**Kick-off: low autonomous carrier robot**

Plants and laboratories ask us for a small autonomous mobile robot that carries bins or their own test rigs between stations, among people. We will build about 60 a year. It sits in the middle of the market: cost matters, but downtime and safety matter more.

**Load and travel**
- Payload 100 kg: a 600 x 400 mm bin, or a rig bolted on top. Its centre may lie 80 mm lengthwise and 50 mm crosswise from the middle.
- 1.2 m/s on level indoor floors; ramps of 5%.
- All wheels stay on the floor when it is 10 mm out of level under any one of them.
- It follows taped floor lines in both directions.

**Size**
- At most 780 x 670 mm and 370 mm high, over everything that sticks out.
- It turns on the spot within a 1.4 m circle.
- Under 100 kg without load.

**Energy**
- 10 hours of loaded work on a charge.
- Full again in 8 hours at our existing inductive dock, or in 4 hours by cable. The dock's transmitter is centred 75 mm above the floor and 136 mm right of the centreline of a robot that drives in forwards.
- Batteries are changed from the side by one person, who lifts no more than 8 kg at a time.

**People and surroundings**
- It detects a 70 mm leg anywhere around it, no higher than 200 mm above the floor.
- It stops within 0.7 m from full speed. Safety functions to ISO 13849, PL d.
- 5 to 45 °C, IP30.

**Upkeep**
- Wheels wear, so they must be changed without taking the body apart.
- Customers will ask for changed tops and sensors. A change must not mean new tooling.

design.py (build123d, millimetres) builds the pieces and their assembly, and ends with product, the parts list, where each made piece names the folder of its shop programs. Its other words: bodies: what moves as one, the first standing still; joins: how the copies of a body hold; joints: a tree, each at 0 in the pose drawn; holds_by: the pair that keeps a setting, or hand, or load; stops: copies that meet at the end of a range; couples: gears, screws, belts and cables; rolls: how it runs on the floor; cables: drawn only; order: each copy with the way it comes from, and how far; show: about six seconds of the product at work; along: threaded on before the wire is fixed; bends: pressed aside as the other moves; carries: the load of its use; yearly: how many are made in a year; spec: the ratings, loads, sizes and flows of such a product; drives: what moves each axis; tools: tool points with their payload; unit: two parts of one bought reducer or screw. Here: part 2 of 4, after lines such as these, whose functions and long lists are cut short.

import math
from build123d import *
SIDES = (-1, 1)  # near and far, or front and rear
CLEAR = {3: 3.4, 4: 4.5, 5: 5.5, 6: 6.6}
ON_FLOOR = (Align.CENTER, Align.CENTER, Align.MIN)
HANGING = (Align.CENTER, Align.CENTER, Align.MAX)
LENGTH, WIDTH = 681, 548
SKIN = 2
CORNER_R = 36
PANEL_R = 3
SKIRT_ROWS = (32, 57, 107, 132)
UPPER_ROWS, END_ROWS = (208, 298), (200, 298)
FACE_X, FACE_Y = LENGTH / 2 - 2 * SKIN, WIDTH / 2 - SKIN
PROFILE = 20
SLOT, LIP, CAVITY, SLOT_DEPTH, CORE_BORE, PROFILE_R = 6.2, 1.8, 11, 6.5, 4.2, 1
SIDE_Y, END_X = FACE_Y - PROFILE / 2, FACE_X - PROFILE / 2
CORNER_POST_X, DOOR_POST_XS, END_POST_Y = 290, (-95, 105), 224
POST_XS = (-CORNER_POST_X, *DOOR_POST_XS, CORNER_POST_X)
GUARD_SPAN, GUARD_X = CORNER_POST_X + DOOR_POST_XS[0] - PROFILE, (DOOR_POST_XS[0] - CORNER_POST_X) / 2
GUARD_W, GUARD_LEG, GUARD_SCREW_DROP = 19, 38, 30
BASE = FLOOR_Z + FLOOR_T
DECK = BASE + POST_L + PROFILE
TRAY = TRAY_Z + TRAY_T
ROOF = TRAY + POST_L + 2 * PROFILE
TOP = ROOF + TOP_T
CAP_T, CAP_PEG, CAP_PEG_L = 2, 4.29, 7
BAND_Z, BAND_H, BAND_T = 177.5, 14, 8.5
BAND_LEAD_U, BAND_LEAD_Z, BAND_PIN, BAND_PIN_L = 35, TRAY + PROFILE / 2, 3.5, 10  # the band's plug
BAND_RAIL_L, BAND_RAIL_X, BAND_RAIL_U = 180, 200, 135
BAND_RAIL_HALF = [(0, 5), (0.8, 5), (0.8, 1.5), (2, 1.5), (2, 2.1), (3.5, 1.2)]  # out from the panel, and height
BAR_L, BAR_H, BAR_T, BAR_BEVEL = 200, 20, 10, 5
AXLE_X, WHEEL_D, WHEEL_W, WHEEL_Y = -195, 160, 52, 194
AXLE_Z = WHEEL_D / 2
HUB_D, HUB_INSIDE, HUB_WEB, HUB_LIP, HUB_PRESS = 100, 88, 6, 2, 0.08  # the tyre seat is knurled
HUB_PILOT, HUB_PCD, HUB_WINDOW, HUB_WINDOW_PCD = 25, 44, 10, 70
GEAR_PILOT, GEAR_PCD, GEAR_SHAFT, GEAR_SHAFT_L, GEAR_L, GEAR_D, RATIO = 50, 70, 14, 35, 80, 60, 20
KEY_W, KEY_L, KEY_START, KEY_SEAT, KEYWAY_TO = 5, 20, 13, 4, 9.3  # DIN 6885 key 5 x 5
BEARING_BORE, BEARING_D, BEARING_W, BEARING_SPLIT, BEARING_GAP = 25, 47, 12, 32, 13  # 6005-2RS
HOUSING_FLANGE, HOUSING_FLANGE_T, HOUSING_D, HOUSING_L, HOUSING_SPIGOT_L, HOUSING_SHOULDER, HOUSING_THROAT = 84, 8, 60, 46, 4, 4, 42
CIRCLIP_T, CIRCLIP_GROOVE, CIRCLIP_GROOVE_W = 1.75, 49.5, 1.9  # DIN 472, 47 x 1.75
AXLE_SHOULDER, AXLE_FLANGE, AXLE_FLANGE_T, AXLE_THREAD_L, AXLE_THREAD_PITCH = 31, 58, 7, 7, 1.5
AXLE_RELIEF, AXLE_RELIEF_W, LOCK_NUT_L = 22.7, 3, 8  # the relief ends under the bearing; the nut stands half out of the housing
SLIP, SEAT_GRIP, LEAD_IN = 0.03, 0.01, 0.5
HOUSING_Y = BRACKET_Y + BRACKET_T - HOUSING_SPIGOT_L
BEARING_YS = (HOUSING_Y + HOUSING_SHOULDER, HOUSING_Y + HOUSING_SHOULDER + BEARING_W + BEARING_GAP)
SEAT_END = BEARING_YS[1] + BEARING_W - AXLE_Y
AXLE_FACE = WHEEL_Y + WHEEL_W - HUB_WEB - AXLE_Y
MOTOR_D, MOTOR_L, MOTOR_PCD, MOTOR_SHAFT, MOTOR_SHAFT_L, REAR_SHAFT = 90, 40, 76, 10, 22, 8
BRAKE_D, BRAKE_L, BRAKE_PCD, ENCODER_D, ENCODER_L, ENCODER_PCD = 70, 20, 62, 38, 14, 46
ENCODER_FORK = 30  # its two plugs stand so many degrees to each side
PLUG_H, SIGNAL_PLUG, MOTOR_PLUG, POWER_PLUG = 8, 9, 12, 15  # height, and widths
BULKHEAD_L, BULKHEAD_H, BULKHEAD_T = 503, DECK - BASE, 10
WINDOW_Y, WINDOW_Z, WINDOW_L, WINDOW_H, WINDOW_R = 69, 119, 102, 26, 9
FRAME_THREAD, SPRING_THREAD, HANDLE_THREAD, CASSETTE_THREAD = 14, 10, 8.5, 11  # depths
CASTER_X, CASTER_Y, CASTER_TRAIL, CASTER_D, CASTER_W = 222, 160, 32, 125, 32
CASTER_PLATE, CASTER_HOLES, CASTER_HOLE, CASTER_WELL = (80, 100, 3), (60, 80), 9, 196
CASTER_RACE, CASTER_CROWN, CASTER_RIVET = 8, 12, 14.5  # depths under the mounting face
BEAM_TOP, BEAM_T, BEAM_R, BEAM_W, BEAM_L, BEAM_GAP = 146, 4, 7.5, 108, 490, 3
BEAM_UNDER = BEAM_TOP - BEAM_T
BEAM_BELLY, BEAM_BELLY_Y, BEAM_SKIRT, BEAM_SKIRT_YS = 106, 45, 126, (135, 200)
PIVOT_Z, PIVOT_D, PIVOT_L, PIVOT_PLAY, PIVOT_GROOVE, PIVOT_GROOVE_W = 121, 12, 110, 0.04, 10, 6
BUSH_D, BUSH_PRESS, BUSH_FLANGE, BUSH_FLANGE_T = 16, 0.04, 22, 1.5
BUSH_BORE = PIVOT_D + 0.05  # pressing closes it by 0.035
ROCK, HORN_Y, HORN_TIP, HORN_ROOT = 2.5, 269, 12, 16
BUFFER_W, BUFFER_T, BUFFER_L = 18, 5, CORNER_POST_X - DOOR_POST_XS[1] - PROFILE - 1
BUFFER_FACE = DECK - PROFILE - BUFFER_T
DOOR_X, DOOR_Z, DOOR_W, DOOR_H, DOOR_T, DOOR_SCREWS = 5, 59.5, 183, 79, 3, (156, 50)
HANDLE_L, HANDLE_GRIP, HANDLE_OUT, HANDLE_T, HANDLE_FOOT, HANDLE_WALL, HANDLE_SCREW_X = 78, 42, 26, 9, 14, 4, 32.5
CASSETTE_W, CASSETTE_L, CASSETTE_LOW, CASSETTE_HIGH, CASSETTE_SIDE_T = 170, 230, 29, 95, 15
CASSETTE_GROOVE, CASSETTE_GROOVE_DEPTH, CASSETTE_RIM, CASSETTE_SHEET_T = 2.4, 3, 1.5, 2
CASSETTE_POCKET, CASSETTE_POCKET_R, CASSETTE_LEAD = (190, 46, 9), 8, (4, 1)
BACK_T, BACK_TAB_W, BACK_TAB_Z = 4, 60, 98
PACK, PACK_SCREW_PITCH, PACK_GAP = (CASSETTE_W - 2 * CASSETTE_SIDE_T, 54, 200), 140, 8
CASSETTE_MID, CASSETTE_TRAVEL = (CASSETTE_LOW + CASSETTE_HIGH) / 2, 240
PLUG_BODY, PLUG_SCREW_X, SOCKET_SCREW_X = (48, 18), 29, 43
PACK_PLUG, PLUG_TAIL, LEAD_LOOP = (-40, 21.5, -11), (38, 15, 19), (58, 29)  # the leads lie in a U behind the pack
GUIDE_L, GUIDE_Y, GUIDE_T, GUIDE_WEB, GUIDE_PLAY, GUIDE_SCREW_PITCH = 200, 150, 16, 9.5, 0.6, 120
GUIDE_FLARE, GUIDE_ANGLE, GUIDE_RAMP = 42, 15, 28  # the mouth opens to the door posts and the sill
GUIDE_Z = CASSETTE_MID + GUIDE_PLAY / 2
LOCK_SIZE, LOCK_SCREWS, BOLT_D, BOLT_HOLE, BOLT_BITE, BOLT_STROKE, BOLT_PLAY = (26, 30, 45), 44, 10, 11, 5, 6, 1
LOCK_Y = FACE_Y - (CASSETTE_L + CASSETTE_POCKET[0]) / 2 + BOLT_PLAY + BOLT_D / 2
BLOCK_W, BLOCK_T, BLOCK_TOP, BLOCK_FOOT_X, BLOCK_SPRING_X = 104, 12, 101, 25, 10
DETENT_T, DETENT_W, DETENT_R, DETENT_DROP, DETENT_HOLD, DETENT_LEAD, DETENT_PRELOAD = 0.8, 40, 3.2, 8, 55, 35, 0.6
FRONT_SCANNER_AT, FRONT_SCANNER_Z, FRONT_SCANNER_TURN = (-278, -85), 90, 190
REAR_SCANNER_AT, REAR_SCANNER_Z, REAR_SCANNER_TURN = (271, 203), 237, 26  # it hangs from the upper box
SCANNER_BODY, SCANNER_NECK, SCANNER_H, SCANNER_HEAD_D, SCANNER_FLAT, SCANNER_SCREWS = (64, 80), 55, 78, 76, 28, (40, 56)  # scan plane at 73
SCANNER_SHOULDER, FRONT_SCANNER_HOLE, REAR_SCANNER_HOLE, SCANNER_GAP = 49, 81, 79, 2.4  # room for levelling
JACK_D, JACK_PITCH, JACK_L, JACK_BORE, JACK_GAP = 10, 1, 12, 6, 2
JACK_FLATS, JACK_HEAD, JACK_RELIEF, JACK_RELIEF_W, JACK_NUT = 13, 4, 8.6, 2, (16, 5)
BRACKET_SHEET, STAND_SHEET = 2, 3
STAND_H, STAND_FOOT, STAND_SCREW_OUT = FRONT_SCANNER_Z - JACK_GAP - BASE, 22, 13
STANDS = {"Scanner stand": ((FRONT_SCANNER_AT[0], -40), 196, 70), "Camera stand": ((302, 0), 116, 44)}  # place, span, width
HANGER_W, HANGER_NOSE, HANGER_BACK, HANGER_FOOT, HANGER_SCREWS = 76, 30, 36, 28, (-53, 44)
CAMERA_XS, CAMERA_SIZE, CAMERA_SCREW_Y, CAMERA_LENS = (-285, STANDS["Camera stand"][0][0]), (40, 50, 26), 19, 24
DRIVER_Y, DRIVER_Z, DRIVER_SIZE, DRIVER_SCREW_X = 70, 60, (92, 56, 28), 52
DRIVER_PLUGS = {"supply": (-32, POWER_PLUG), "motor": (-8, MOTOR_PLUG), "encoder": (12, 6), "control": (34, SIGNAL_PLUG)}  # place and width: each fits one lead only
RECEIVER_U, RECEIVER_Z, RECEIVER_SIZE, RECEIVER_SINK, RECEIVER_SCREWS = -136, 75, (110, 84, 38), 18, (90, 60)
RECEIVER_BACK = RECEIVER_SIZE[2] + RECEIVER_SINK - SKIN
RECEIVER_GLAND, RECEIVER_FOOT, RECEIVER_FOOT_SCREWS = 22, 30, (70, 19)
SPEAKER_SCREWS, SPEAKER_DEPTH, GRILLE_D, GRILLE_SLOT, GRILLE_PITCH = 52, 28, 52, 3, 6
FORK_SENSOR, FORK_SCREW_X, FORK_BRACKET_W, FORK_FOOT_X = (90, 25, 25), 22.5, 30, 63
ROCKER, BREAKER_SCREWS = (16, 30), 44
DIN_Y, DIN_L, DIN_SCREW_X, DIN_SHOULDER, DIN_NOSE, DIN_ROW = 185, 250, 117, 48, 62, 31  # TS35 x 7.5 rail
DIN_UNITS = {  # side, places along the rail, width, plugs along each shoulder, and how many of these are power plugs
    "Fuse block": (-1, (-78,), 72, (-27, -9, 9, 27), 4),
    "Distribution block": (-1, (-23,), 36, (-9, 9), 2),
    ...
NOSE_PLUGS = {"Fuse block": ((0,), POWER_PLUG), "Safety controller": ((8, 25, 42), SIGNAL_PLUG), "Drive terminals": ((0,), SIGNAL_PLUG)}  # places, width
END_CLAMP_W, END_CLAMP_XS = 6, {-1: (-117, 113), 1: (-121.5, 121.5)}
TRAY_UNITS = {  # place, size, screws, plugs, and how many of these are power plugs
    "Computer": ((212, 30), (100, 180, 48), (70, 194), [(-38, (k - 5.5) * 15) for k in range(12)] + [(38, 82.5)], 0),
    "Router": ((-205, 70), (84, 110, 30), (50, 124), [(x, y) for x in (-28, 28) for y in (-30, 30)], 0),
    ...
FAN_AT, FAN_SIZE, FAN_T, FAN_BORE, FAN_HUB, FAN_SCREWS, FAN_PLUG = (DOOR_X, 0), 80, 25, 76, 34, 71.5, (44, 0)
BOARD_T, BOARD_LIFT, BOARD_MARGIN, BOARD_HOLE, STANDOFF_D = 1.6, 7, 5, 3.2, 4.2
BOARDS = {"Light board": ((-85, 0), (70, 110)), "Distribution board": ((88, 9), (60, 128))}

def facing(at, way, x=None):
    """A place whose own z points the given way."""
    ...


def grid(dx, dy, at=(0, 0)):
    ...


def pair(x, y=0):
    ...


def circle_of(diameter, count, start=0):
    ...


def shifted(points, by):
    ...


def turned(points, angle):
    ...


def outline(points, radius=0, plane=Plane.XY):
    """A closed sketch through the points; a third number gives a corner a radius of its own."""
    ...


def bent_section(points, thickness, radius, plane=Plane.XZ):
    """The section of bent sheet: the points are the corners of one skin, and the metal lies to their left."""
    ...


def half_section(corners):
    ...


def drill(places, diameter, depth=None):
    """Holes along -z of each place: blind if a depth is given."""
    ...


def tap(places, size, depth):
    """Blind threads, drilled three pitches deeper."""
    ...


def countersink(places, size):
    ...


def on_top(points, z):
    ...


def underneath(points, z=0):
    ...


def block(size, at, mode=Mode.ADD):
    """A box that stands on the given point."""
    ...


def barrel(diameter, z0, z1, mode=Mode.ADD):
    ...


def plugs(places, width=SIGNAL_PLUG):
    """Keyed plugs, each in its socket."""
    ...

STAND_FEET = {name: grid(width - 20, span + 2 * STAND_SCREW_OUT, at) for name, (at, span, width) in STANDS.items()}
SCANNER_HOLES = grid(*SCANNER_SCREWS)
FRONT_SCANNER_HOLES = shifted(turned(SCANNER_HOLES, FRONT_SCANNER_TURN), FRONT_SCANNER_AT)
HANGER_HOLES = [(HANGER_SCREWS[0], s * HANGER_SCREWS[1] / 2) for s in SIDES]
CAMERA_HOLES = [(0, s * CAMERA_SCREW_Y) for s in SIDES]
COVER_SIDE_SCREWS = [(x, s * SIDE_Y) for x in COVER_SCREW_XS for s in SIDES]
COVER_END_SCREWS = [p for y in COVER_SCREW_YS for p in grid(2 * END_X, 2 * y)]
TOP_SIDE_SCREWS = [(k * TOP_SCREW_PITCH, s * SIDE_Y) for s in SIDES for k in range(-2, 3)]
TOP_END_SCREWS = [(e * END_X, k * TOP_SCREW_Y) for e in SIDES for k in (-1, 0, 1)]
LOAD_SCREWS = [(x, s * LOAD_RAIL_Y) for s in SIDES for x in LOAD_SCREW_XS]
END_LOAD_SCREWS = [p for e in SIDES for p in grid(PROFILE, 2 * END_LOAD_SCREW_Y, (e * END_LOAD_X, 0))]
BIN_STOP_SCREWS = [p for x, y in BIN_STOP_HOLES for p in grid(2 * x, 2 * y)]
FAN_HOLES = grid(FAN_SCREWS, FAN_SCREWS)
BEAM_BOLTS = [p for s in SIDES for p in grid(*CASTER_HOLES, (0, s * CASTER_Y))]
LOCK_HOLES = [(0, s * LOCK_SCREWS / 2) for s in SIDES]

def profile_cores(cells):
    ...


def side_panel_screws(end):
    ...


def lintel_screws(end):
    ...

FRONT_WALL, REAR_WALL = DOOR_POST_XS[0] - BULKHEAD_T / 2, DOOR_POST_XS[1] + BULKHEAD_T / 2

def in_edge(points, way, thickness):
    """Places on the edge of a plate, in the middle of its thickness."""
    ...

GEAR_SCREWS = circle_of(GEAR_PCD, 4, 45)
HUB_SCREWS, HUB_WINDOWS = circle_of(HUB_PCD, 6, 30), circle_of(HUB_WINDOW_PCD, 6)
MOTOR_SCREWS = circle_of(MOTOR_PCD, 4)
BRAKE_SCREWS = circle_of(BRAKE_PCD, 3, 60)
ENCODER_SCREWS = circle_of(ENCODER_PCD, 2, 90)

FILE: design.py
HOUSING_PROFILE = [
    (HOUSING_THROAT, 0, 0.5), (GEAR_PILOT - SLIP, 0, 0.5), (GEAR_PILOT - SLIP, HOUSING_SPIGOT_L), (HOUSING_FLANGE, HOUSING_SPIGOT_L),
    (HOUSING_FLANGE, HOUSING_SPIGOT_L + HOUSING_FLANGE_T, 0.5), (HOUSING_D, HOUSING_SPIGOT_L + HOUSING_FLANGE_T), (HOUSING_D, HOUSING_L, 0.5),
    (BEARING_D, HOUSING_L, 0.8), (BEARING_D, HOUSING_SHOULDER), (HOUSING_THROAT, HOUSING_SHOULDER),
]
CIRCLIP_Z = BEARING_YS[1] + BEARING_W - HOUSING_Y + 0.1
CIRCLIP_GROOVE_ZS = (CIRCLIP_Z + CIRCLIP_T - CIRCLIP_GROOVE_W, CIRCLIP_Z + CIRCLIP_T)


def make_bearing_housing():
    with BuildPart() as housing:
        revolve(half_section(HOUSING_PROFILE), Axis.Z)
        barrel(CIRCLIP_GROOVE, *CIRCLIP_GROOVE_ZS, Mode.SUBTRACT)
        drill(GEAR_SCREWS, CLEAR[5])
    return housing.part


AXLE_L = AXLE_FACE + HUB_WEB - 1
AXLE_PROFILE = [
    (GEAR_SHAFT, 0, 0.5), (BEARING_BORE + SEAT_GRIP, 0, 1), (BEARING_BORE + SEAT_GRIP, SEAT_END), (AXLE_SHOULDER, SEAT_END),
    (AXLE_SHOULDER, AXLE_FACE - AXLE_FLANGE_T), (AXLE_FLANGE, AXLE_FACE - AXLE_FLANGE_T, 0.5), (AXLE_FLANGE, AXLE_FACE, 0.5),
    (HUB_PILOT - SLIP, AXLE_FACE), (HUB_PILOT - SLIP, AXLE_L, 0.5), (GEAR_SHAFT, AXLE_L),
]
AXLE_RELIEF_ZS = (AXLE_THREAD_L, AXLE_THREAD_L + AXLE_RELIEF_W)


def make_axle():
    with BuildPart() as axle:
        revolve(half_section(AXLE_PROFILE), Axis.Z)
        add(make_sleeve(AXLE_RELIEF, (AXLE_SHOULDER, *AXLE_RELIEF_ZS)), mode=Mode.SUBTRACT)
        block((KEYWAY_TO, KEY_W, AXLE_L), (KEYWAY_TO / 2, 0, 0), Mode.SUBTRACT)
        drill(HUB_SCREWS, 5)
    return axle.part


def ring_profile(inside, outside):
    return [(inside, 0), (outside, 0), (outside, BEARING_GAP, 0.3), (inside, BEARING_GAP, 0.3)]


INNER_SPACER_PROFILE = ring_profile(BEARING_BORE + 0.2, AXLE_SHOULDER)
OUTER_SPACER_PROFILE = ring_profile(HOUSING_THROAT, BEARING_D - 0.15)


def make_inner_spacer():
    with BuildPart() as spacer:
        revolve(half_section(INNER_SPACER_PROFILE), Axis.Z)
    return spacer.part


def make_outer_spacer():
    with BuildPart() as spacer:
        revolve(half_section(OUTER_SPACER_PROFILE), Axis.Z)
    return spacer.part


HUB_PROFILE = [
    (HUB_INSIDE, 0, 0.5), (HUB_D + 2 * HUB_LIP, 0), (HUB_D + 2 * HUB_LIP, HUB_LIP), (HUB_D + HUB_PRESS, HUB_LIP), (HUB_D + HUB_PRESS, WHEEL_W, 1),
    (HUB_PILOT, WHEEL_W), (HUB_PILOT, WHEEL_W - HUB_WEB, 0.5), (HUB_INSIDE, WHEEL_W - HUB_WEB, 2),
]


def make_wheel_hub():
    with BuildPart() as hub:
        revolve(half_section(HUB_PROFILE), Axis.Z)
        drill(HUB_SCREWS, CLEAR[5])
        drill(HUB_WINDOWS, HUB_WINDOW)
    return hub.part


# ---------------------------------------------------------------- caster beam


def flange_corners():
    """Half a flange, across the robot and up. The top of the horn lies level under the buffer when the beam has rocked to its end."""
    tip, throat = shifted(turned([(y, BUFFER_FACE - PIVOT_Z) for y in (HORN_Y, BEAM_L / 2)], -ROCK), (0, PIVOT_Z))
    under = [(BEAM_BELLY_Y, BEAM_BELLY, 20), (BEAM_SKIRT_YS[0], BEAM_SKIRT, 40), (BEAM_SKIRT_YS[1], BEAM_SKIRT, 20), (BEAM_L / 2, throat[1] - HORN_ROOT, 10)]
    return [*under, (tip[0], tip[1] - HORN_TIP, 3), (*tip, 2), (*throat, 6), (throat[0], BEAM_TOP + 1)]


def make_caster_beam():
    """A channel, built with its back on z = 0 and its flanges up."""
    half = [(y, BEAM_TOP - z, *radius) for y, z, *radius in flange_corners()]
    with BuildPart() as beam:
        channel = [(-BEAM_W / 2, BEAM_TOP), (-BEAM_W / 2, 0), (BEAM_W / 2, 0), (BEAM_W / 2, BEAM_TOP)]
        extrude(bent_section(channel, BEAM_T, BEAM_R), HORN_Y, both=True)
        extrude(outline(half + [(-y, *rest) for y, *rest in half[::-1]], plane=Plane.YZ), BEAM_W, both=True, mode=Mode.INTERSECT)
        drill(BEAM_BOLTS, 6)
        drill([(0, 0)], 8)  # way to the set screw
        drill([facing((0, 0, BEAM_TOP - PIVOT_Z), (1, 0, 0))], BUSH_D)
    return beam.part


BUSH_L = BUSH_FLANGE_T + BEAM_T
BUSH_PROFILE = [
    (BUSH_BORE, 0), (BUSH_FLANGE, 0), (BUSH_FLANGE, BUSH_FLANGE_T),
    (BUSH_D + BUSH_PRESS, BUSH_FLANGE_T), (BUSH_D + BUSH_PRESS, BUSH_L, 0.4), (BUSH_BORE, BUSH_L, 0.4),
]


def make_pivot_bush():
    with BuildPart() as bush:
        revolve(half_section(BUSH_PROFILE), Axis.Z)
    return bush.part


PIN_GROOVE_ZS = ((PIVOT_L - PIVOT_GROOVE_W) / 2, (PIVOT_L + PIVOT_GROOVE_W) / 2)
PIN_PROFILE = [(0, 0), (PIVOT_D - PIVOT_PLAY, 0, 0.8), (PIVOT_D - PIVOT_PLAY, PIVOT_L, 0.8), (0, PIVOT_L)]


def make_pivot_pin():
    with BuildPart() as pin:
        revolve(half_section(PIN_PROFILE), Axis.Z)
        barrel(PIVOT_D, *PIN_GROOVE_ZS, Mode.SUBTRACT)
        barrel(PIVOT_GROOVE, *PIN_GROOVE_ZS)
    return pin.part


def make_buffer():  # z = 0 is the face of the rail; its foot slides into the slot
    half = [(BUFFER_W / 2, BUFFER_T, 1), (BUFFER_W / 2, 0), (2.9, 0), (2.9, -LIP), (5, -LIP), (5, -3.2), (3.2, -5)]
    with BuildPart() as buffer:
        extrude(outline(half + [(-y, *rest) for y, *rest in half[::-1]], plane=Plane.YZ), BUFFER_L / 2, both=True)
    return buffer.part


# ---------------------------------------------------------------- battery cassette


def make_cassette_front():
    with BuildPart() as front:
        with BuildSketch():
            RectangleRounded(DOOR_W, DOOR_H, PANEL_R)
        extrude(amount=DOOR_T)
        drill(grid(*DOOR_SCREWS) + pair(HANDLE_SCREW_X), CLEAR[4])
    return front.part


def handle_corners():
    foot, grip = HANDLE_L / 2, HANDLE_GRIP / 2
    inner = 2 * HANDLE_SCREW_X - foot
    leg = [(grip, HANDLE_OUT), (foot, HANDLE_FOOT), (foot, 0), (inner, 0), (inner, HANDLE_FOOT + 3, 5), (grip - 2, HANDLE_OUT - HANDLE_WALL, 5)]
    return leg + [(-x, *rest) for x, *rest in leg[::-1]]


def make_handle():
    with BuildPart() as handle:
        extrude(outline(handle_corners()), HANDLE_T)
        tap(in_edge(pair(HANDLE_SCREW_X), (0, -1), HANDLE_T), 4, HANDLE_THREAD)
    return handle.part


CASSETTE_H = CASSETTE_HIGH - CASSETTE_LOW
GROOVE_Y = CASSETTE_H / 2 - CASSETTE_RIM - CASSETTE_GROOVE / 2
CASSETTE_THREADS = [
    facing((s * CASSETTE_L / 2, y, x - PACK[0] / 2), (s, 0, 0)) for s in SIDES for x, y in grid(*DOOR_SCREWS, (0, DOOR_Z - CASSETTE_MID)) if x > 0
]


def cassette_side_corners():
    x, y = CASSETTE_L / 2, CASSETTE_H / 2
    end = [(x - CASSETTE_LEAD[0], -y), (x, CASSETTE_LEAD[1] - y), (x, y - CASSETTE_LEAD[1]), (x - CASSETTE_LEAD[0], y)]
    return end + [(-u, -v) for u, v in end]


def make_cassette_side():  # z = 0 is the face toward the pack; the lock's bolt drops into the pocket
    with BuildPart() as side:
        extrude(outline(cassette_side_corners()), CASSETTE_SIDE_T)
        with BuildSketch(Plane.XY.offset(CASSETTE_SIDE_T)):
            RectangleRounded(*CASSETTE_POCKET[:2], CASSETTE_POCKET_R)
        extrude(amount=-CASSETTE_POCKET[2], mode=Mode.SUBTRACT)
        for s in SIDES:
            block((CASSETTE_L, CASSETTE_GROOVE, CASSETTE_GROOVE_DEPTH), (0, s * GROOVE_Y, 0), Mode.SUBTRACT)
        tap(CASSETTE_THREADS, 4, CASSETTE_THREAD)
        drill(pair(PACK_SCREW_PITCH / 2), CLEAR[4])
    return side.part


def make_cassette_sheet():
    with BuildPart() as sheet:
        with BuildSketch():
            RectangleRounded(PACK[0] + 2 * CASSETTE_GROOVE_DEPTH - 0.8, CASSETTE_L - 0.8, 1)
        extrude(amount=CASSETTE_SHEET_T)
    return sheet.part


def make_cassette_back():  # the tab on top catches under the detent spring
    low, high, tab = CASSETTE_LOW - DOOR_Z + CASSETTE_LEAD[1], CASSETTE_HIGH - DOOR_Z - CASSETTE_LEAD[1], BACK_TAB_Z - DOOR_Z
    side = [(CASSETTE_W / 2, low), (CASSETTE_W / 2, high), (BACK_TAB_W / 2 + 4, high), (BACK_TAB_W / 2, tab)]
    with BuildPart() as back:
        extrude(outline(side + [(-x, y) for x, y in side[::-1]], 2), BACK_T)
        with BuildSketch():
            RectangleRounded(PLUG_BODY[0] - 6, PLUG_BODY[1], 2)
        extrude(amount=BACK_T, mode=Mode.SUBTRACT)
        drill(grid(*DOOR_SCREWS), CLEAR[4])
        drill(pair(PLUG_SCREW_X), 4)
    return back.part


GUIDE_H, CHANNEL_H, GUIDE_KNEE = 2 * (GUIDE_Z - BASE), CASSETTE_H + GUIDE_PLAY, GUIDE_L / 2 - GUIDE_FLARE
GUIDE_TIP = GUIDE_T - GUIDE_FLARE * math.tan(math.radians(GUIDE_ANGLE))
GUIDE_BOLT_WAY = (LOCK_Y - GUIDE_Y, 0)


def guide_channel(beyond=10):
    """The channel in which the cassette slides; toward the door its lips run out to the sill."""
    end, out = GUIDE_L / 2 + beyond, GUIDE_KNEE + GUIDE_RAMP
    half = [(-end, CHANNEL_H / 2), (GUIDE_KNEE - 4, CHANNEL_H / 2), (out, GUIDE_H / 2), (end, GUIDE_H / 2)]
    return half + [(x, -y) for x, y in half[::-1]]


def make_cassette_guide():  # the door is at +x
    mouth = [(GUIDE_KNEE, GUIDE_T), (GUIDE_L / 2, GUIDE_TIP), (GUIDE_L / 2, GUIDE_T)]
    with BuildPart() as guide:
        Box(GUIDE_L, GUIDE_H, GUIDE_T, align=ON_FLOOR)
        extrude(outline(mouth, plane=Plane.XZ), GUIDE_H, both=True, mode=Mode.SUBTRACT)
        extrude(outline(guide_channel(), plane=Plane.XY.offset(GUIDE_WEB)), GUIDE_T, mode=Mode.SUBTRACT)
        countersink(on_top(pair(GUIDE_SCREW_PITCH / 2), GUIDE_WEB), 4)
        drill([GUIDE_BOLT_WAY], BOLT_HOLE)
    return guide.part


def make_detent_spring():  # each nose bears behind the back plate of one cassette
    hold, lead = math.tan(math.radians(DETENT_HOLD)), math.tan(math.radians(DETENT_LEAD))
    knee = FACE_Y - CASSETTE_L - (BLOCK_TOP - BACK_TAB_Z + DETENT_PRELOAD) / hold
    nose = knee + DETENT_DROP / hold
    arm = [(knee, 0), (nose, -DETENT_DROP), (nose + DETENT_DROP / lead, 0)]
    with BuildPart() as spring:
        extrude(bent_section([(-x, z) for x, z in arm[::-1]] + arm, DETENT_T, DETENT_R), DETENT_W / 2, both=True)
        drill([(0, s * BLOCK_SPRING_X) for s in SIDES], CLEAR[4])
    return spring.part


# ---------------------------------------------------------------- brackets and boards


def hat(span, height, foot, width, sheet=BRACKET_SHEET):
    """A top-hat bracket, built with its crown on z = 0 and its feet up."""
    half, top = span / 2, height - sheet
    path = [(-half - foot, top), (-half, top), (-half, 0), (half, 0), (half, top), (half + foot, top)]
    with BuildPart() as bracket:
        extrude(bent_section(path, sheet, sheet), width / 2, both=True)
    return bracket.part


def make_wheel_guard():
    """It bridges the posts beside a drive wheel; built with its crown on z = 0 and its legs up."""
    half = GUARD_SPAN / 2
    with BuildPart() as guard:
        extrude(bent_section([(-half, GUARD_LEG), (-half, 0), (half, 0), (half, GUARD_LEG)], BRACKET_SHEET, BRACKET_SHEET), GUARD_W / 2, both=True)
        drill([facing((0, 0, GUARD_SCREW_DROP), (1, 0, 0))], CLEAR[4])
    return guard.part


def on_stand(name, points):
    """Points of the floor plan as they lie on a stand, which is built upside down and across."""
    (x0, y0), _, _ = STANDS[name]
    return [(y - y0, x - x0) for x, y in points]


def make_stand(name, camera_x, scanner_holes=()):
    """A line camera looks down through its crown. The feet are screwed from under the floor, so it comes out through the end of the robot."""
    _, span, width = STANDS[name]
    with BuildPart() as stand:
        add(hat(span, STAND_H, STAND_FOOT, width, STAND_SHEET))
        drill(on_stand(name, [(camera_x, 0)]), CAMERA_LENS + 2)
        drill(on_stand(name, shifted(CAMERA_HOLES, (camera_x, 0))), CLEAR[4])
        drill(on_stand(name, STAND_FEET[name]), 5)
        if scanner_holes:
            drill(on_stand(name, scanner_holes), JACK_D)
    return stand.part


def make_scanner_stand():
    return make_stand("Scanner stand", CAMERA_XS[0], FRONT_SCANNER_HOLES)


def make_camera_stand():
    return make_stand("Camera stand", CAMERA_XS[1])


def make_scanner_hanger():
    """The rear scanner hangs under its crown; built with the crown on z = 0 and the foot up."""
    rise = REAR_SCANNER_Z + JACK_GAP - TRAY
    path = [(-HANGER_BACK - HANGER_FOOT, rise), (-HANGER_BACK - STAND_SHEET, rise), (-HANGER_BACK - STAND_SHEET, 0), (HANGER_NOSE, 0)]
    with BuildPart() as hanger:
        extrude(bent_section(path, STAND_SHEET, STAND_SHEET), HANGER_W / 2, both=True)
        drill(SCANNER_HOLES, JACK_D)
        drill(HANGER_HOLES, CLEAR[5])
    return hanger.part


JACK_PROFILE = [(JACK_BORE, 0), (JACK_D, 0, 0.6), (JACK_D, -JACK_L), (JACK_BORE, -JACK_L)]
JACK_RELIEF_ZS = (-JACK_L, JACK_RELIEF_W - JACK_L)


def make_levelling_screw():
    """z = 0 bears on the scanner, whose screw passes through the bore."""
    with BuildPart() as jack:
        revolve(half_section(JACK_PROFILE), Axis.Z)
        add(make_sleeve(JACK_RELIEF, (JACK_FLATS, *JACK_RELIEF_ZS)), mode=Mode.SUBTRACT)
        with BuildSketch(Plane.XY.offset(-JACK_L)):
            RegularPolygon(JACK_FLATS / 2, 6, major_radius=False)
            Circle(JACK_BORE / 2, mode=Mode.SUBTRACT)
        extrude(amount=-JACK_HEAD)
    return jack.part


FORK_BRACKET_H = FORK_SENSOR[2] - SKIN + BRACKET_SHEET


def make_fork_sensor_bracket():
    span = FORK_SENSOR[0] + 12
    with BuildPart() as bracket:
        add(hat(span, FORK_BRACKET_H, FORK_FOOT_X + 9 - span / 2, FORK_BRACKET_W))
        drill(pair(FORK_SCREW_X), CLEAR[3])
        drill(pair(FORK_FOOT_X), 5.4)
        drill([(0, 0)], 20)
    return bracket.part


def make_receiver_bracket():
    """The back lies on z = 0 and the foot stands up; y is the height from the middle of the receiver."""
    floor = BASE - RECEIVER_Z
    with BuildPart() as bracket:
        section = bent_section([(floor, RECEIVER_FOOT), (floor, 0), (RECEIVER_SIZE[1] / 2, 0)], BRACKET_SHEET, BRACKET_SHEET, Plane.YZ)
        extrude(section, RECEIVER_SIZE[0] / 2, both=True)
        drill(grid(*RECEIVER_SCREWS), CLEAR[4])
        drill([(0, RECEIVER_GLAND)], 20)
        drill([facing((x, floor, RECEIVER_FOOT_SCREWS[1]), (0, -1, 0)) for x, _ in pair(RECEIVER_FOOT_SCREWS[0] / 2)], CLEAR[5], BRACKET_SHEET)
    return bracket.part


def board_holes(name):
    return grid(*[size - 2 * BOARD_MARGIN for size in BOARDS[name][1]])


def make_board(name):
    with BuildPart() as board:
        with BuildSketch():
            Rectangle(*BOARDS[name][1])
        extrude(amount=BOARD_T)
        drill(board_holes(name), BOARD_HOLE)
    return board.part


# ---------------------------------------------------------------- bought fasteners


def screw(size, length, head):
    """A socket screw whose head is the given contour of (diameter, z), from the shank outward."""
    top = head[-1][1]
    with BuildPart() as piece:
        revolve(half_section([(0, -length), (size, -length, 0.12 * size), *head, (0, top)]), Axis.Z)
        with BuildSketch(Plane.XY.offset(top)):
            RegularPolygon(0.31 * size, 6, major_radius=False)
        extrude(amount=-0.33 * size, mode=Mode.SUBTRACT)
    return piece.part

def make_button_screw(size, length):
    rim, height = {3: 5.7, 4: 7.6, 5: 9.5, 6: 10.5}[size], 0.55 * size
    with BuildPart() as piece:
        with BuildSketch(Plane.XZ):
            with BuildLine():
                shank = [(0, -length), (0.38 * size, -length), (size / 2, 0.12 * size - length), (size / 2, 0)]
                Polyline((0.41 * size, height), (0, height), *shank, (rim / 2, 0), (rim / 2, 0.15 * height))
                RadiusArc((rim / 2, 0.15 * height), (0.41 * size, height), -rim / 2)
            make_face()
        revolve(axis=Axis.Z)
        with BuildSketch(Plane.XY.offset(height)):
            RegularPolygon(0.31 * size, 6, major_radius=False)
        extrude(amount=-0.33 * size, mode=Mode.SUBTRACT)
    return piece.part


def make_cap_screw(size, length):
    rim = {3: 5.5, 4: 7, 5: 8.5}[size]
    return screw(size, length, [(size, 0), (rim, 0), (rim, size, 0.1 * size), (rim / 2, size)])


def make_countersunk_screw(size, length):
    return screw(size, length, [(size, -0.62 * size), (2.24 * size, 0)])


def make_low_screw(size, length):
    return screw(size, length, [(size, 0), (1.8 * size, 0), (1.8 * size, 0.3 * size, 0.3), (size, 0.3 * size)])


def make_flanged_screw(size, length):
    with BuildPart() as piece:
        add(make_button_screw(size, length))
        barrel(2.27 * size, 0, 0.2 * size)
    return piece.part


def make_set_screw(size, length):
    return screw(size, length, [(size, 0)])


def make_nut(thread, flats, height):
    with BuildPart() as nut:
        with BuildSketch():
            RegularPolygon(flats / 2, 6, major_radius=False)
        extrude(amount=height)
        drill([(0, 0)], thread)
    return nut.part


def make_slot_nut():
    """z = 0 is the face of the profile, x runs along the slot."""
    half = [(2.9, -0.5), (2.9, -LIP), (5, -LIP), (5, -3.2), (3.2, -5)]
    with BuildPart() as nut:
        extrude(outline(half + [(-y, z) for y, z in half[::-1]], plane=Plane.YZ), 4.5, both=True)
        drill([(0, 0)], 4)
    return nut.part


def make_sleeve(inside, *steps):
    """A plain turned part: each step is (diameter, from, to)."""
    with BuildPart() as sleeve:
        for step in steps:
            barrel(*step)
        if inside:
            drill([(0, 0)], inside)
    return sleeve.part


def make_dowel(diameter, length):
    with BuildPart() as dowel:
        revolve(half_section([(0, 0), (diameter, 0, 0.5), (diameter, length, 0.5), (0, length)]), Axis.Z)
    return dowel.part


def make_end_cap(cells):
    with BuildPart() as cap:
        with BuildSketch():
            RectangleRounded(cells * PROFILE, PROFILE, 0.5)
        extrude(amount=CAP_T)
        with Locations((profile_cores(cells)[0], 0)):
            Cylinder(CAP_PEG / 2, CAP_PEG_L, align=HANGING)
        for x in profile_cores(cells)[1:]:  # a blade that only keeps the cap from turning
            block((1.2, CORE_BORE - 0.2, CAP_PEG_L), (x, 0, -CAP_PEG_L))
    return cap.part


def make_circlip():
    with BuildPart() as clip:
        add(make_sleeve(HOUSING_THROAT, (CIRCLIP_GROOVE - 0.1, 0, CIRCLIP_T)))
        block((10, 9, CIRCLIP_T), (BEARING_D / 2, 0, 0), Mode.SUBTRACT)
    return clip.part


def make_lock_nut():
    """z = 0 bears on the bearing."""
    with BuildPart() as nut:
        add(make_sleeve(BEARING_BORE, (AXLE_SHOULDER, -1, 0), (38, -LOCK_NUT_L, -1)))
        with Locations((0, 0, -1)), PolarLocations(19, 4):
            Box(4, 5, LOCK_NUT_L, align=HANGING, mode=Mode.SUBTRACT)
    return nut.part


def make_key():
    with BuildPart() as key:
        with BuildSketch(Plane.YZ.offset(KEY_SEAT)):
            with Locations((0, KEY_START + KEY_L / 2)):
                SlotOverall(KEY_L, KEY_W, rotation=90)
        extrude(amount=KEY_W)
    return key.part


# ---------------------------------------------------------------- bought drive parts

RUN = 0.1  # play between the fixed and the turning part of a unit
CARRIER_D, CARRIER_SPLIT = 44, -50


def flatted(diameter, z0, z1, mode=Mode.ADD):
    """A shaft with one flat, or the bore that fits it."""
    with BuildSketch(Plane.XY.offset(min(z0, z1))) as section:
        Circle(diameter / 2)
        with Locations((diameter - 1, 0)):
            Rectangle(diameter, diameter, mode=Mode.SUBTRACT)
    extrude(section.sketch, abs(z1 - z0), mode=mode)


def radial_plug(diameter, z, width=SIGNAL_PLUG, angles=(0,)):
    plugs([Rot(0, 0, angle) * facing((diameter / 2 - 1, 0, z), (1, 0, 0), (0, 0, 1)) for angle in angles], width)


def make_tyre():
    with BuildPart() as tyre:
        barrel(WHEEL_D, HUB_LIP, WHEEL_W)
        fillet(tyre.edges().filter_by(GeomType.CIRCLE), 1.5)
        drill([(0, 0)], HUB_D)
    return tyre.part


def make_gearbox_housing():
    with BuildPart() as housing:
        with BuildSketch():
            RectangleRounded(GEAR_D + 2, GEAR_D + 2, 5)
        extrude(amount=-12)
        barrel(GEAR_PILOT - SLIP, 0, 3)
        barrel(GEAR_D, -12, -GEAR_L)
        barrel(MOTOR_D, 6 - GEAR_L, -GEAR_L)
        barrel(CARRIER_D + RUN, -8, 8 - GEAR_L, Mode.SUBTRACT)
        barrel(40, -GEAR_L, 2 - GEAR_L, Mode.SUBTRACT)
        drill([(0, 0)], 20 + RUN)
        drill(GEAR_SCREWS, 5, 12)
        drill(underneath(MOTOR_SCREWS, -GEAR_L), CLEAR[4], 6)
    return housing.part


def make_gearbox_output():
    with BuildPart() as shaft:
        barrel(CARRIER_D, -8 - RUN, CARRIER_SPLIT)
        barrel(20, -8 - RUN, 3)
        barrel(GEAR_SHAFT - SLIP, 3, GEAR_SHAFT_L)
        chamfer(shaft.edges().sort_by(Axis.Z)[-1], 0.8)
        add(make_key(), mode=Mode.SUBTRACT)
    return shaft.part


def make_gearbox_input():
    with BuildPart() as sun:
        barrel(CARRIER_D, CARRIER_SPLIT - RUN, 8 + RUN - GEAR_L)
        barrel(20, 8 + RUN - GEAR_L, 3 - GEAR_L)
        flatted(MOTOR_SHAFT, -GEAR_L, MOTOR_SHAFT_L + 1 - GEAR_L, Mode.SUBTRACT)
    return sun.part


def make_motor_stator():
    with BuildPart() as stator:
        barrel(MOTOR_D, 0, -MOTOR_L)
        chamfer(stator.edges().filter_by(GeomType.CIRCLE), 1)
        barrel(40 - SLIP, 0, 1.8)
        barrel(58.6, -7, 7 - MOTOR_L, Mode.SUBTRACT)
        drill([(0, 0)], 12 + RUN)
        drill(circle_of(MOTOR_PCD, 4, 45), 4, 8)
        drill(underneath(BRAKE_SCREWS, -MOTOR_L), 3, 7)
        radial_plug(MOTOR_D, -MOTOR_L / 2, MOTOR_PLUG)
    return stator.part


def make_motor_rotor():
    with BuildPart() as rotor:
        barrel(58, -7 - RUN, 7 + RUN - MOTOR_L)
        barrel(12, 1.8, -MOTOR_L)
        flatted(MOTOR_SHAFT, 1.8, MOTOR_SHAFT_L)
        flatted(REAR_SHAFT, -MOTOR_L, 3 - MOTOR_L - BRAKE_L - ENCODER_L)
    return rotor.part


def make_brake_body():
    with BuildPart() as brake:
        barrel(BRAKE_D, 0, -BRAKE_L)
        barrel(50 + RUN, -2, -6, Mode.SUBTRACT)
        drill([(0, 0)], 16 + RUN)
        drill(BRAKE_SCREWS, CLEAR[3])
        drill(underneath(ENCODER_SCREWS, -BRAKE_L), 3, 7)
        radial_plug(BRAKE_D, -BRAKE_L / 2)
    return brake.part


def make_brake_disc():
    with BuildPart() as disc:
        barrel(50, -2 - RUN, RUN - 6)
        barrel(16, -1, -14)
        flatted(REAR_SHAFT, 0, -BRAKE_L, Mode.SUBTRACT)
    return disc.part


def make_encoder_body():
    with BuildPart() as encoder:
        barrel(ENCODER_D, 0, -ENCODER_L)
        with BuildSketch():
            SlotOverall(ENCODER_PCD + 8, 10, rotation=90)
        extrude(amount=-3)
        barrel(28 + RUN, -5, -7, Mode.SUBTRACT)
        barrel(14 + RUN, 0, 2 - ENCODER_L, Mode.SUBTRACT)
        drill(ENCODER_SCREWS, CLEAR[3])
        radial_plug(ENCODER_D, -ENCODER_L / 2, DRIVER_PLUGS["encoder"][1], (-ENCODER_FORK, ENCODER_FORK))
    return encoder.part


def make_encoder_disc():
    with BuildPart() as disc:
        barrel(28, -5 - RUN, RUN - 7)
        barrel(14, -1, 3 - ENCODER_L)
        flatted(REAR_SHAFT, 0, -ENCODER_L, Mode.SUBTRACT)
    return disc.part


def make_motor_driver():
    """z = 0 lies on the bulkhead, the plugs point along +y."""
    width, height, depth = DRIVER_SIZE
    with BuildPart() as driver:
        Box(2 * DRIVER_SCREW_X + 12, height, 3, align=ON_FLOOR)
        Box(width, height, depth, align=ON_FLOOR)
        drill(pair(DRIVER_SCREW_X), CLEAR[4])
        for x, size in DRIVER_PLUGS.values():
            plugs([facing((x, height / 2, depth / 2), (0, 1, 0), (1, 0, 0))], size)
    return driver.part


# ---------------------------------------------------------------- bought casters: z = 0 is the mounting face

CASTER_AXLE = (-CASTER_TRAIL, CASTER_D / 2 - BEAM_UNDER)


def make_caster_plate():
    with BuildPart() as plate:
        with BuildSketch():
            RectangleRounded(*CASTER_PLATE[:2], 8)
        extrude(amount=-CASTER_PLATE[2])
        barrel(72, -CASTER_PLATE[2], -CASTER_RACE)
        barrel(30, -CASTER_RACE, -CASTER_CROWN)
        barrel(35, -CASTER_CROWN, -CASTER_RIVET)
        drill(grid(*CASTER_HOLES), CASTER_HOLE)
    return plate.part


def make_caster_fork():
    x, z = CASTER_AXLE
    leg = outline([(-29, 1 - CASTER_CROWN), (29, 1 - CASTER_CROWN), (20, -38, 20), (x + 8, z - 13, 10), (x - 15, z - 8, 10)], plane=Plane.XZ)
    with BuildPart() as fork:
        barrel(72, -CASTER_RACE - RUN, RUN - CASTER_CROWN)
        for s in SIDES:
            add(extrude(leg, 3, mode=Mode.PRIVATE).moved(Pos(0, s * (CASTER_W / 2 + 3.5) + 1.5, 0)))
        with Locations(facing((x, 0, z), (0, 1, 0))):
            Cylinder(6, CASTER_W + 10)
        for s in SIDES:
            with BuildSketch(Plane(facing((x, s * (CASTER_W / 2 + 5), z), (0, s, 0)))):
                RegularPolygon(6.5, 6, major_radius=False)
            extrude(amount=5)
        barrel(30 + RUN, -CASTER_RACE, -CASTER_CROWN, Mode.SUBTRACT)
    return fork.part


def make_caster_wheel():
    half = CASTER_W / 2
    side = [(6 + RUN / 2, half + 1.9), (14, half + 1.9), (16, 6), (44, 6), (47, half), (CASTER_D / 2, half, 2)]
    with BuildPart() as wheel:
        revolve(outline(side + [(r, -z, *rest) for r, z, *rest in side[::-1]], plane=Plane.XZ), Axis.Z)
    return wheel.part


# ---------------------------------------------------------------- bought electrics


BAND_RAIL = [(u, -v) for u, v in BAND_RAIL_HALF] + BAND_RAIL_HALF[::-1]


def make_light_band():
    """One end's run, with the indicators in its corners. Its groove slides along the side rails and snaps on the end rails, as its plug goes into the socket."""
    x, y = LENGTH / 2, WIDTH / 2
    with BuildPart() as band:
        with BuildLine() as path:
            FilletPolyline((BAR_L / 2, -y), (x, -y), (x, y), (BAR_L / 2, y), radius=CORNER_R + SKIN)
        groove = [(-y - u, v) for u, v in BAND_RAIL]
        section = [(-y, -BAND_H / 2), *groove, (-y, BAND_H / 2), (-y - BAND_T, BAND_H / 2, 6.5), (-y - BAND_T, -BAND_H / 2, 6.5)]
        sweep(outline(section, plane=Plane.YZ.offset(BAR_L / 2)), path.line)
        with Locations(facing((x, BAND_LEAD_U, BAND_LEAD_Z - BAND_Z), (1, 0, 0))):
            Cylinder(7, BAND_T - 2, align=ON_FLOOR)
            Cylinder(BAND_PIN / 2, BAND_PIN_L, align=HANGING)
    return band.part


def make_band_rail():  # z = 0 lies on the panel
    with BuildPart() as piece:
        extrude(outline([(v, u) for u, v in BAND_RAIL], plane=Plane.YZ), BAND_RAIL_L / 2, both=True)
    return piece.part


def make_band_socket():  # z = 0 lies on the inside of the rail; its shank is ribbed
    with BuildPart() as socket:
        barrel(10, 0, 2)
        barrel(CLEAR[5] + 0.1, 0, -PROFILE - SKIN)
        drill(underneath([(0, 0)], -PROFILE - SKIN), BAND_PIN, BAND_PIN_L - 1)
    return socket.part


SCANNER_PLUGS = {"stop": (-18, -46, 34), "data": (-18, -46, 16)}


def make_scanner_body():
    """It looks along +x."""
    with BuildPart() as body:
        with BuildSketch():
            RectangleRounded(*SCANNER_BODY, 8)
        extrude(amount=SCANNER_SHOULDER)
        barrel(54, SCANNER_SHOULDER, SCANNER_NECK)
        drill(underneath(SCANNER_HOLES), 5, 13)
        for x, y, z in SCANNER_PLUGS.values():
            block((16, 14, 18), (x + 8, y, z - 9))
            plugs([facing((x, y, z), (-1, 0, 0), (0, 1, 0))])
    return body.part


def make_scanner_window():
    with BuildPart() as head:
        revolve(half_section([(0, SCANNER_NECK), (SCANNER_HEAD_D, SCANNER_NECK), (SCANNER_HEAD_D, SCANNER_NECK + 7), (59, SCANNER_H), (0, SCANNER_H)]), Axis.Z)
        block((SCANNER_FLAT, 30, SCANNER_H - SCANNER_NECK), (-SCANNER_FLAT / 2, 0, SCANNER_NECK))
        block((20, SCANNER_HEAD_D, SCANNER_H), (-SCANNER_FLAT - 10, 0, 0), Mode.SUBTRACT)
    return head.part


CAMERA_PLUG = (CAMERA_SIZE[0] / 2, -15, 9)


def make_line_camera():
    with BuildPart() as camera:
        with BuildSketch():
            RectangleRounded(*CAMERA_SIZE[:2], 4)
        extrude(amount=CAMERA_SIZE[2])
        barrel(CAMERA_LENS, 0, -STAND_SHEET)
        drill(underneath(CAMERA_HOLES), 4, 8)
        plugs([facing(CAMERA_PLUG, (1, 0, 0), (0, 1, 0))])
    return camera.part


def make_receiver_coil():  # z = 0 is the inside of the panel
    with BuildPart() as case:
        with BuildSketch(Plane.XY.offset(SKIN)):
            RectangleRounded(*RECEIVER_SIZE[:2], 5)
        extrude(amount=-RECEIVER_SIZE[2])
    return case.part


def make_receiver_sink():
    with BuildPart() as sink:
        block((*RECEIVER_SIZE[:2], RECEIVER_SINK), (0, 0, -RECEIVER_BACK))
        for x in (-34, -27, -20, -13, 13, 20, 27, 34):
            block((4, RECEIVER_SIZE[1], RECEIVER_SINK - 4), (x, 0, -RECEIVER_BACK), Mode.SUBTRACT)
        drill(underneath(grid(*RECEIVER_SCREWS), -RECEIVER_BACK), 4, 9)
        plugs(underneath([(0, RECEIVER_GLAND)], -RECEIVER_BACK))
    return sink.part


PACK_SCREW_ZS = [PACK_GAP - CASSETTE_L / 2 + k * PACK_SCREW_PITCH / 2 for k in SIDES]


def make_battery_pack():  # z = 0 is its front
    with BuildPart() as pack:
        Box(*PACK, align=HANGING)
        fillet(pack.edges().filter_by(Axis.Z), 4)
        drill([facing((s * PACK[0] / 2, 0, z), (s, 0, 0)) for s in SIDES for z in PACK_SCREW_ZS], 4, 8)
        x, y, z = PACK_PLUG
        block((18, 11, 20), (x - PLUG_H - 9, y, -PACK[2] - 20))
        block((PLUG_H, 9, 17), (x - PLUG_H / 2, y, z - PACK[2] - 8.5))
    return pack.part


def make_battery_plug():  # z = 0 lies on the back plate
    with BuildPart() as plug:
        Box(2 * PLUG_SCREW_X + 12, PLUG_BODY[1] + 8, 3, align=ON_FLOOR)
        Box(*PLUG_BODY, 19, align=ON_FLOOR)
        chamfer(plug.edges().group_by(Axis.Z)[-1], 2)
        Box(*PLUG_TAIL[:2], BACK_T + PLUG_TAIL[2], align=HANGING)
        drill(pair(PLUG_SCREW_X), CLEAR[4])
    return plug.part


SOCKET_PLUG = (31, 10, 11)


def make_battery_socket():  # z = 0 lies on the block
    with BuildPart() as socket:
        Box(2 * SOCKET_SCREW_X + 12, PLUG_BODY[1] + 12, 3, align=ON_FLOOR)
        Box(PLUG_BODY[0] + 8, PLUG_BODY[1] + 8, 23, align=ON_FLOOR)
        block((14, 2 * SOCKET_PLUG[1], 19), (SOCKET_PLUG[0], 0, 0))
        block((PLUG_BODY[0] + 1, PLUG_BODY[1] + 1, 11), (0, 0, 12), Mode.SUBTRACT)
        drill(pair(SOCKET_SCREW_X), CLEAR[4])
        plugs([facing(SOCKET_PLUG, (0, 1, 0), (0, 0, 1))], POWER_PLUG - 1)
    return socket.part


LOCK_PLUG = (-LOCK_SIZE[0] / 2, 0, 30)
BOLT_COLLAR, BOLT_COLLAR_ZS = 14, (3, 15)
BOLT_TIP = DOOR_X + CASSETTE_W / 2 - BOLT_BITE - REAR_WALL


def make_lock_body():  # z = 0 lies on the bulkhead; its coil and spring are left out
    with BuildPart() as body:
        Box(*LOCK_SIZE, align=ON_FLOOR)
        Box(LOCK_SIZE[0], LOCK_SCREWS + 12, 3, align=ON_FLOOR)
        block((BOLT_COLLAR + RUN, BOLT_COLLAR + RUN, BOLT_COLLAR_ZS[1] - BOLT_COLLAR_ZS[0] + BOLT_STROKE), (0, 0, BOLT_COLLAR_ZS[0]), Mode.SUBTRACT)
        barrel(BOLT_D + RUN, 0, BOLT_COLLAR_ZS[0], Mode.SUBTRACT)
        drill(LOCK_HOLES, CLEAR[4])
        plugs([facing(LOCK_PLUG, (-1, 0, 0), (0, 0, 1))])
    return body.part


def make_lock_bolt():  # the bevel faces the door, at +x, so a cassette that is pushed home locks itself
    bevel = [(1 - BOLT_D / 2, BOLT_TIP), (BOLT_D / 2, BOLT_TIP), (BOLT_D / 2, BOLT_TIP + BOLT_STROKE)]
    with BuildPart() as bolt:
        barrel(BOLT_D, BOLT_TIP, BOLT_COLLAR_ZS[0])
        block((BOLT_COLLAR, BOLT_COLLAR, BOLT_COLLAR_ZS[1] - BOLT_COLLAR_ZS[0]), (0, 0, BOLT_COLLAR_ZS[0]))
        extrude(outline(bevel, plane=Plane.XZ), BOLT_D, both=True, mode=Mode.SUBTRACT)
    return bolt.part


PANEL_THREAD, PANEL_BODY = 22, 32


def make_panel_device(*front, plug=11):  # z = 0 is the face of the panel
    return make_sleeve(0, *front, (PANEL_THREAD, 0, -14), (19, -14, -PANEL_BODY + PLUG_H), (plug, -PANEL_BODY + PLUG_H, -PANEL_BODY))


def make_release_switch():
    with BuildPart() as switch:
        add(make_panel_device((26, 0, 2)))
        block((6, 22, 9), (0, 0, 2))
    return switch.part


def make_speaker():
    with BuildPart() as speaker:
        with BuildSketch():
            RectangleRounded(SPEAKER_SCREWS + 12, SPEAKER_SCREWS + 12, 6)
        extrude(amount=-7)
        revolve(half_section([(0, -7), (56, -7), (34, -16), (34, -SPEAKER_DEPTH), (0, -SPEAKER_DEPTH)]), Axis.Z)
        revolve(half_section([(0, 0), (GRILLE_D, 0), (18, -9), (0, -6)]), Axis.Z, mode=Mode.SUBTRACT)
        drill(grid(SPEAKER_SCREWS, SPEAKER_SCREWS), 4)
        plugs(underneath([(0, 0)], -SPEAKER_DEPTH))
    return speaker.part


def make_fork_sensor():  # z = 0 is its back
    with BuildPart() as sensor:
        with BuildSketch():
            RectangleRounded(*FORK_SENSOR[:2], 5)
        extrude(amount=FORK_SENSOR[2])
        drill(on_top([(-32, 0), (-8, 0), (14, 0), (32, 0)], FORK_SENSOR[2]), 10, 1)
        drill(underneath(pair(FORK_SCREW_X)), 3, 4)
        plugs(underneath([(0, 0)]))
    return sensor.part


BREAKER_PLUGS = [(0, 20, -44), (0, 4, -44)]
BREAKER_BACK = PLUG_H - BREAKER_PLUGS[0][2]


def make_main_breaker():
    with BuildPart() as breaker:
        Box(22, BREAKER_SCREWS + 12, -BREAKER_PLUGS[0][2], align=HANGING)
        half = ROCKER[1] / 2
        extrude(outline([(-half, 0), (half, 0), (half, SKIN + 3), (0, SKIN + 1), (-half, SKIN + 1)], plane=Plane.YZ), ROCKER[0] / 2, both=True)
        drill([(0, s * BREAKER_SCREWS / 2) for s in SIDES], 4, 8)
        plugs([facing(p, (0, 0, -1), (1, 0, 0)) for p in BREAKER_PLUGS], POWER_PLUG)
    return breaker.part


def make_edge_strip():  # lines a cable window of a bulkhead
    with BuildPart() as strip:
        with BuildSketch():
            RectangleRounded(WINDOW_L, WINDOW_H, WINDOW_R)
            RectangleRounded(WINDOW_L - 2, WINDOW_H - 2, WINDOW_R - 1, mode=Mode.SUBTRACT)
        extrude(amount=BULKHEAD_T)
    return strip.part


def make_din_rail():
    with BuildPart() as piece:
        path = [(-17.5, 6.5), (-13.5, 6.5), (-13.5, 0), (13.5, 0), (13.5, 6.5), (17.5, 6.5)]
        extrude(bent_section(path, 1, 0.8, Plane.YZ), DIN_L / 2, both=True)
        drill(pair(DIN_SCREW_X), CLEAR[3])
    return piece.part


DIN_HOOK = [(17.5, 7.5), (17.5, 6.5), (16.8, 6.5), (18, 3)]  # reaches under a lip of the rail


def make_end_clamp():
    half = [*DIN_HOOK, (24, 3), (24, 30, 4)]
    with BuildPart() as clamp:
        extrude(outline(half + [(-y, *rest) for y, *rest in half[::-1]], plane=Plane.YZ), END_CLAMP_W / 2, both=True)
    return clamp.part


def make_din_unit(name):
    width, xs, heavy = DIN_UNITS[name][2:]
    half = [*DIN_HOOK, (40, 3), (40, DIN_SHOULDER), (22.5, DIN_SHOULDER), (22.5, DIN_NOSE)]
    with BuildPart() as unit:
        extrude(outline(half + [(-y, z) for y, z in half[::-1]], plane=Plane.YZ), width / 2, both=True)
        if name in NOSE_PLUGS:
            plugs(on_top([(x, 0) for x in NOSE_PLUGS[name][0]], DIN_NOSE), NOSE_PLUGS[name][1])
        else:
            block((width - 8, 30, 0.6), (0, 0, DIN_NOSE - 0.6), Mode.SUBTRACT)
        for k, x in enumerate(xs):
            plugs(on_top([(x, s * DIN_ROW) for s in SIDES], DIN_SHOULDER), POWER_PLUG if k < heavy else SIGNAL_PLUG)
    return unit.part


def make_tray_unit(name, fins=()):
    size, screws, sockets, heavy = TRAY_UNITS[name][1:]
    with BuildPart() as unit:
        Box(*size, align=ON_FLOOR)
        fillet(unit.edges().filter_by(Axis.Z), 4)
        Box(screws[0] + 14, screws[1] + 12, 3, align=ON_FLOOR)
        for x in fins:
            block((3.5, size[1], 14), (x, 0, size[2] - 14), Mode.SUBTRACT)
        drill(grid(*screws), CLEAR[3])
        for k, at in enumerate(sockets):
            plugs(on_top([at], size[2]), POWER_PLUG if k < heavy else SIGNAL_PLUG)
    return unit.part


def make_fan():
    with BuildPart() as fan:
        with BuildSketch():
            RectangleRounded(FAN_SIZE, FAN_SIZE, 4)
            Circle(FAN_BORE / 2, mode=Mode.SUBTRACT)
        extrude(amount=FAN_T)
        barrel(FAN_HUB, 2, FAN_T)
        with Locations((0, 0, FAN_T)), PolarLocations(FAN_BORE / 3, 4, 45):
            Box(FAN_BORE / 2, 3, 3, align=HANGING)
        with Locations((0, 0, FAN_T / 2 - 1)), PolarLocations(FAN_BORE / 3, 7):
            Box(FAN_BORE / 3 - 4, 18, 1.2, rotation=(40, 0, 0))
        drill(FAN_HOLES, CLEAR[4])
        block((13, 15, FAN_T), (*FAN_PLUG, 0))
        plugs(on_top([FAN_PLUG], FAN_T))
    return fan.part


# ---------------------------------------------------------------- where every copy stands

UP, DOWN = (0, 0, 1), (0, 0, -1)
ALONG_X, ALONG_Y = (1, 0, 0), (0, 1, 0)
ENDS = [facing((e * (FACE_X + SKIN), 0, 0), (e, 0, 0), (0, e, 0)) for e in SIDES]  # inside of each end panel; y is the height
AXLES = [facing((AXLE_X, 0, AXLE_Z), (0, s, 0), ALONG_X) for s in SIDES]
DOORS = [facing((DOOR_X, s * FACE_Y, DOOR_Z), (0, s, 0), (-s, 0, 0)) for s in SIDES]
CASTERS = [Pos(CASTER_X, s * CASTER_Y, BEAM_UNDER) for s in SIDES]
SCANNERS = [
    Pos(*FRONT_SCANNER_AT, FRONT_SCANNER_Z) * Rot(0, 0, FRONT_SCANNER_TURN),
    Pos(*REAR_SCANNER_AT, REAR_SCANNER_Z) * Rot(0, 0, REAR_SCANNER_TURN) * Rot(180, 0, 0),
]
CAMERAS = [Pos(x, 0, BASE + STAND_H) * Rot(0, 0, 90 + 90 * e) for e, x in zip(SIDES, CAMERA_XS)]
LOCKS = [facing((REAR_WALL, s * LOCK_Y, GUIDE_Z), ALONG_X, (0, s, 0)) for s in SIDES]
RECEIVER = ENDS[0] * Pos(RECEIVER_U, RECEIVER_Z)
RAIL_ZS = (DECK - PROFILE / 2, TRAY + PROFILE / 2, ROOF - PROFILE / 2)
CORNERS = {(e, s): facing((0, s * WIDTH / 2, 0), (0, -s, 0), (e, 0, 0)) for e in SIDES for s in SIDES}


def upright(y):
    """A plate in the x-z plane whose face z = 0 lies at y."""
    return facing((0, y, 0), (0, -1, 0), ALONG_X)


def on_sides():
    return [upright(-FACE_Y), upright(FACE_Y + SKIN)]


def on_axles(y, points=((0, 0),), turn=0, inward=False):
    """The motors are turned so that their plugs point up and back on both sides."""
    return [axle * Rot(0, 0, -s * turn) * Pos(u, v, y) * Rot(0, 180 * inward, 0) for s, axle in zip(SIDES, AXLES) for u, v in points]


def within(frames, points, z=0, inward=False):
    return [frame * Pos(x, y, z) * Rot(0, 180 * inward, 0) for frame in frames for x, y in points]


def lifted(places, by):
    return [place * Pos(0, 0, by) for place in places]


def side_seat(x, z, s):
    in_rail = z in RAIL_ZS and (x, z) != (-CORNER_POST_X, RAIL_ZS[0])
    return facing((x, s * FACE_Y, z), (0, s, 0), ALONG_X if in_rail else UP)


def end_seat(y, z, e):
    return facing((e * FACE_X, y, z), (e, 0, 0), ALONG_Y if z in RAIL_ZS else UP)


# Seats of the slot nuts: z points out of the profile, x runs along the slot.
SKIRT_POINTS = [p for e in SIDES for p in side_panel_screws(e) + lintel_screws(e) + [(e * CORNER_POST_X, z) for z in SKIRT_ROWS[::3]]]
SIDE_SEATS = [side_seat(x, z, s) for s in SIDES for x, z in SKIRT_POINTS + [(x, z) for x in POST_XS for z in UPPER_ROWS]]
END_SEATS = [end_seat(s * END_POST_Y, z, e) for e in SIDES for s in SIDES for z in SKIRT_ROWS[::3] + END_ROWS]
COVER_SEATS = [facing((*p, DECK), UP, ALONG_X) for p in COVER_SIDE_SCREWS] + [facing((*p, DECK), UP, ALONG_Y) for p in COVER_END_SCREWS]
TOP_SEATS = [facing((*p, ROOF), UP, ALONG_X) for p in TOP_SIDE_SCREWS] + [facing((*p, ROOF), UP, ALONG_Y) for p in TOP_END_SCREWS]
LOAD_SEATS = underneath(LOAD_SCREWS, TOP) + [facing((*p, TOP), DOWN, ALONG_Y) for p in END_LOAD_SCREWS]
BIN_STOP_SEATS = [facing((*p, TOP + PROFILE), UP, ALONG_Y) for p in BIN_STOP_SCREWS]
GUARD_SEATS = [facing((GUARD_X + e * GUARD_SPAN / 2, s * SIDE_Y, DECK - GUARD_SCREW_DROP), (-e, 0, 0), UP) for s in SIDES for e in SIDES]

BULKHEADS = [facing((FRONT_WALL, 0, 0), ALONG_X, ALONG_Y), facing((REAR_WALL, 0, 0), (-1, 0, 0), (0, -1, 0))]
GUIDES = [wall * Pos(s * GUIDE_Y, GUIDE_Z, BULKHEAD_T) * Rot(0, 0, 90 - 90 * s) for wall in BULKHEADS for s in SIDES]
DRIVERS = within(BULKHEADS[:1], pair(DRIVER_Y, DRIVER_Z), inward=True)
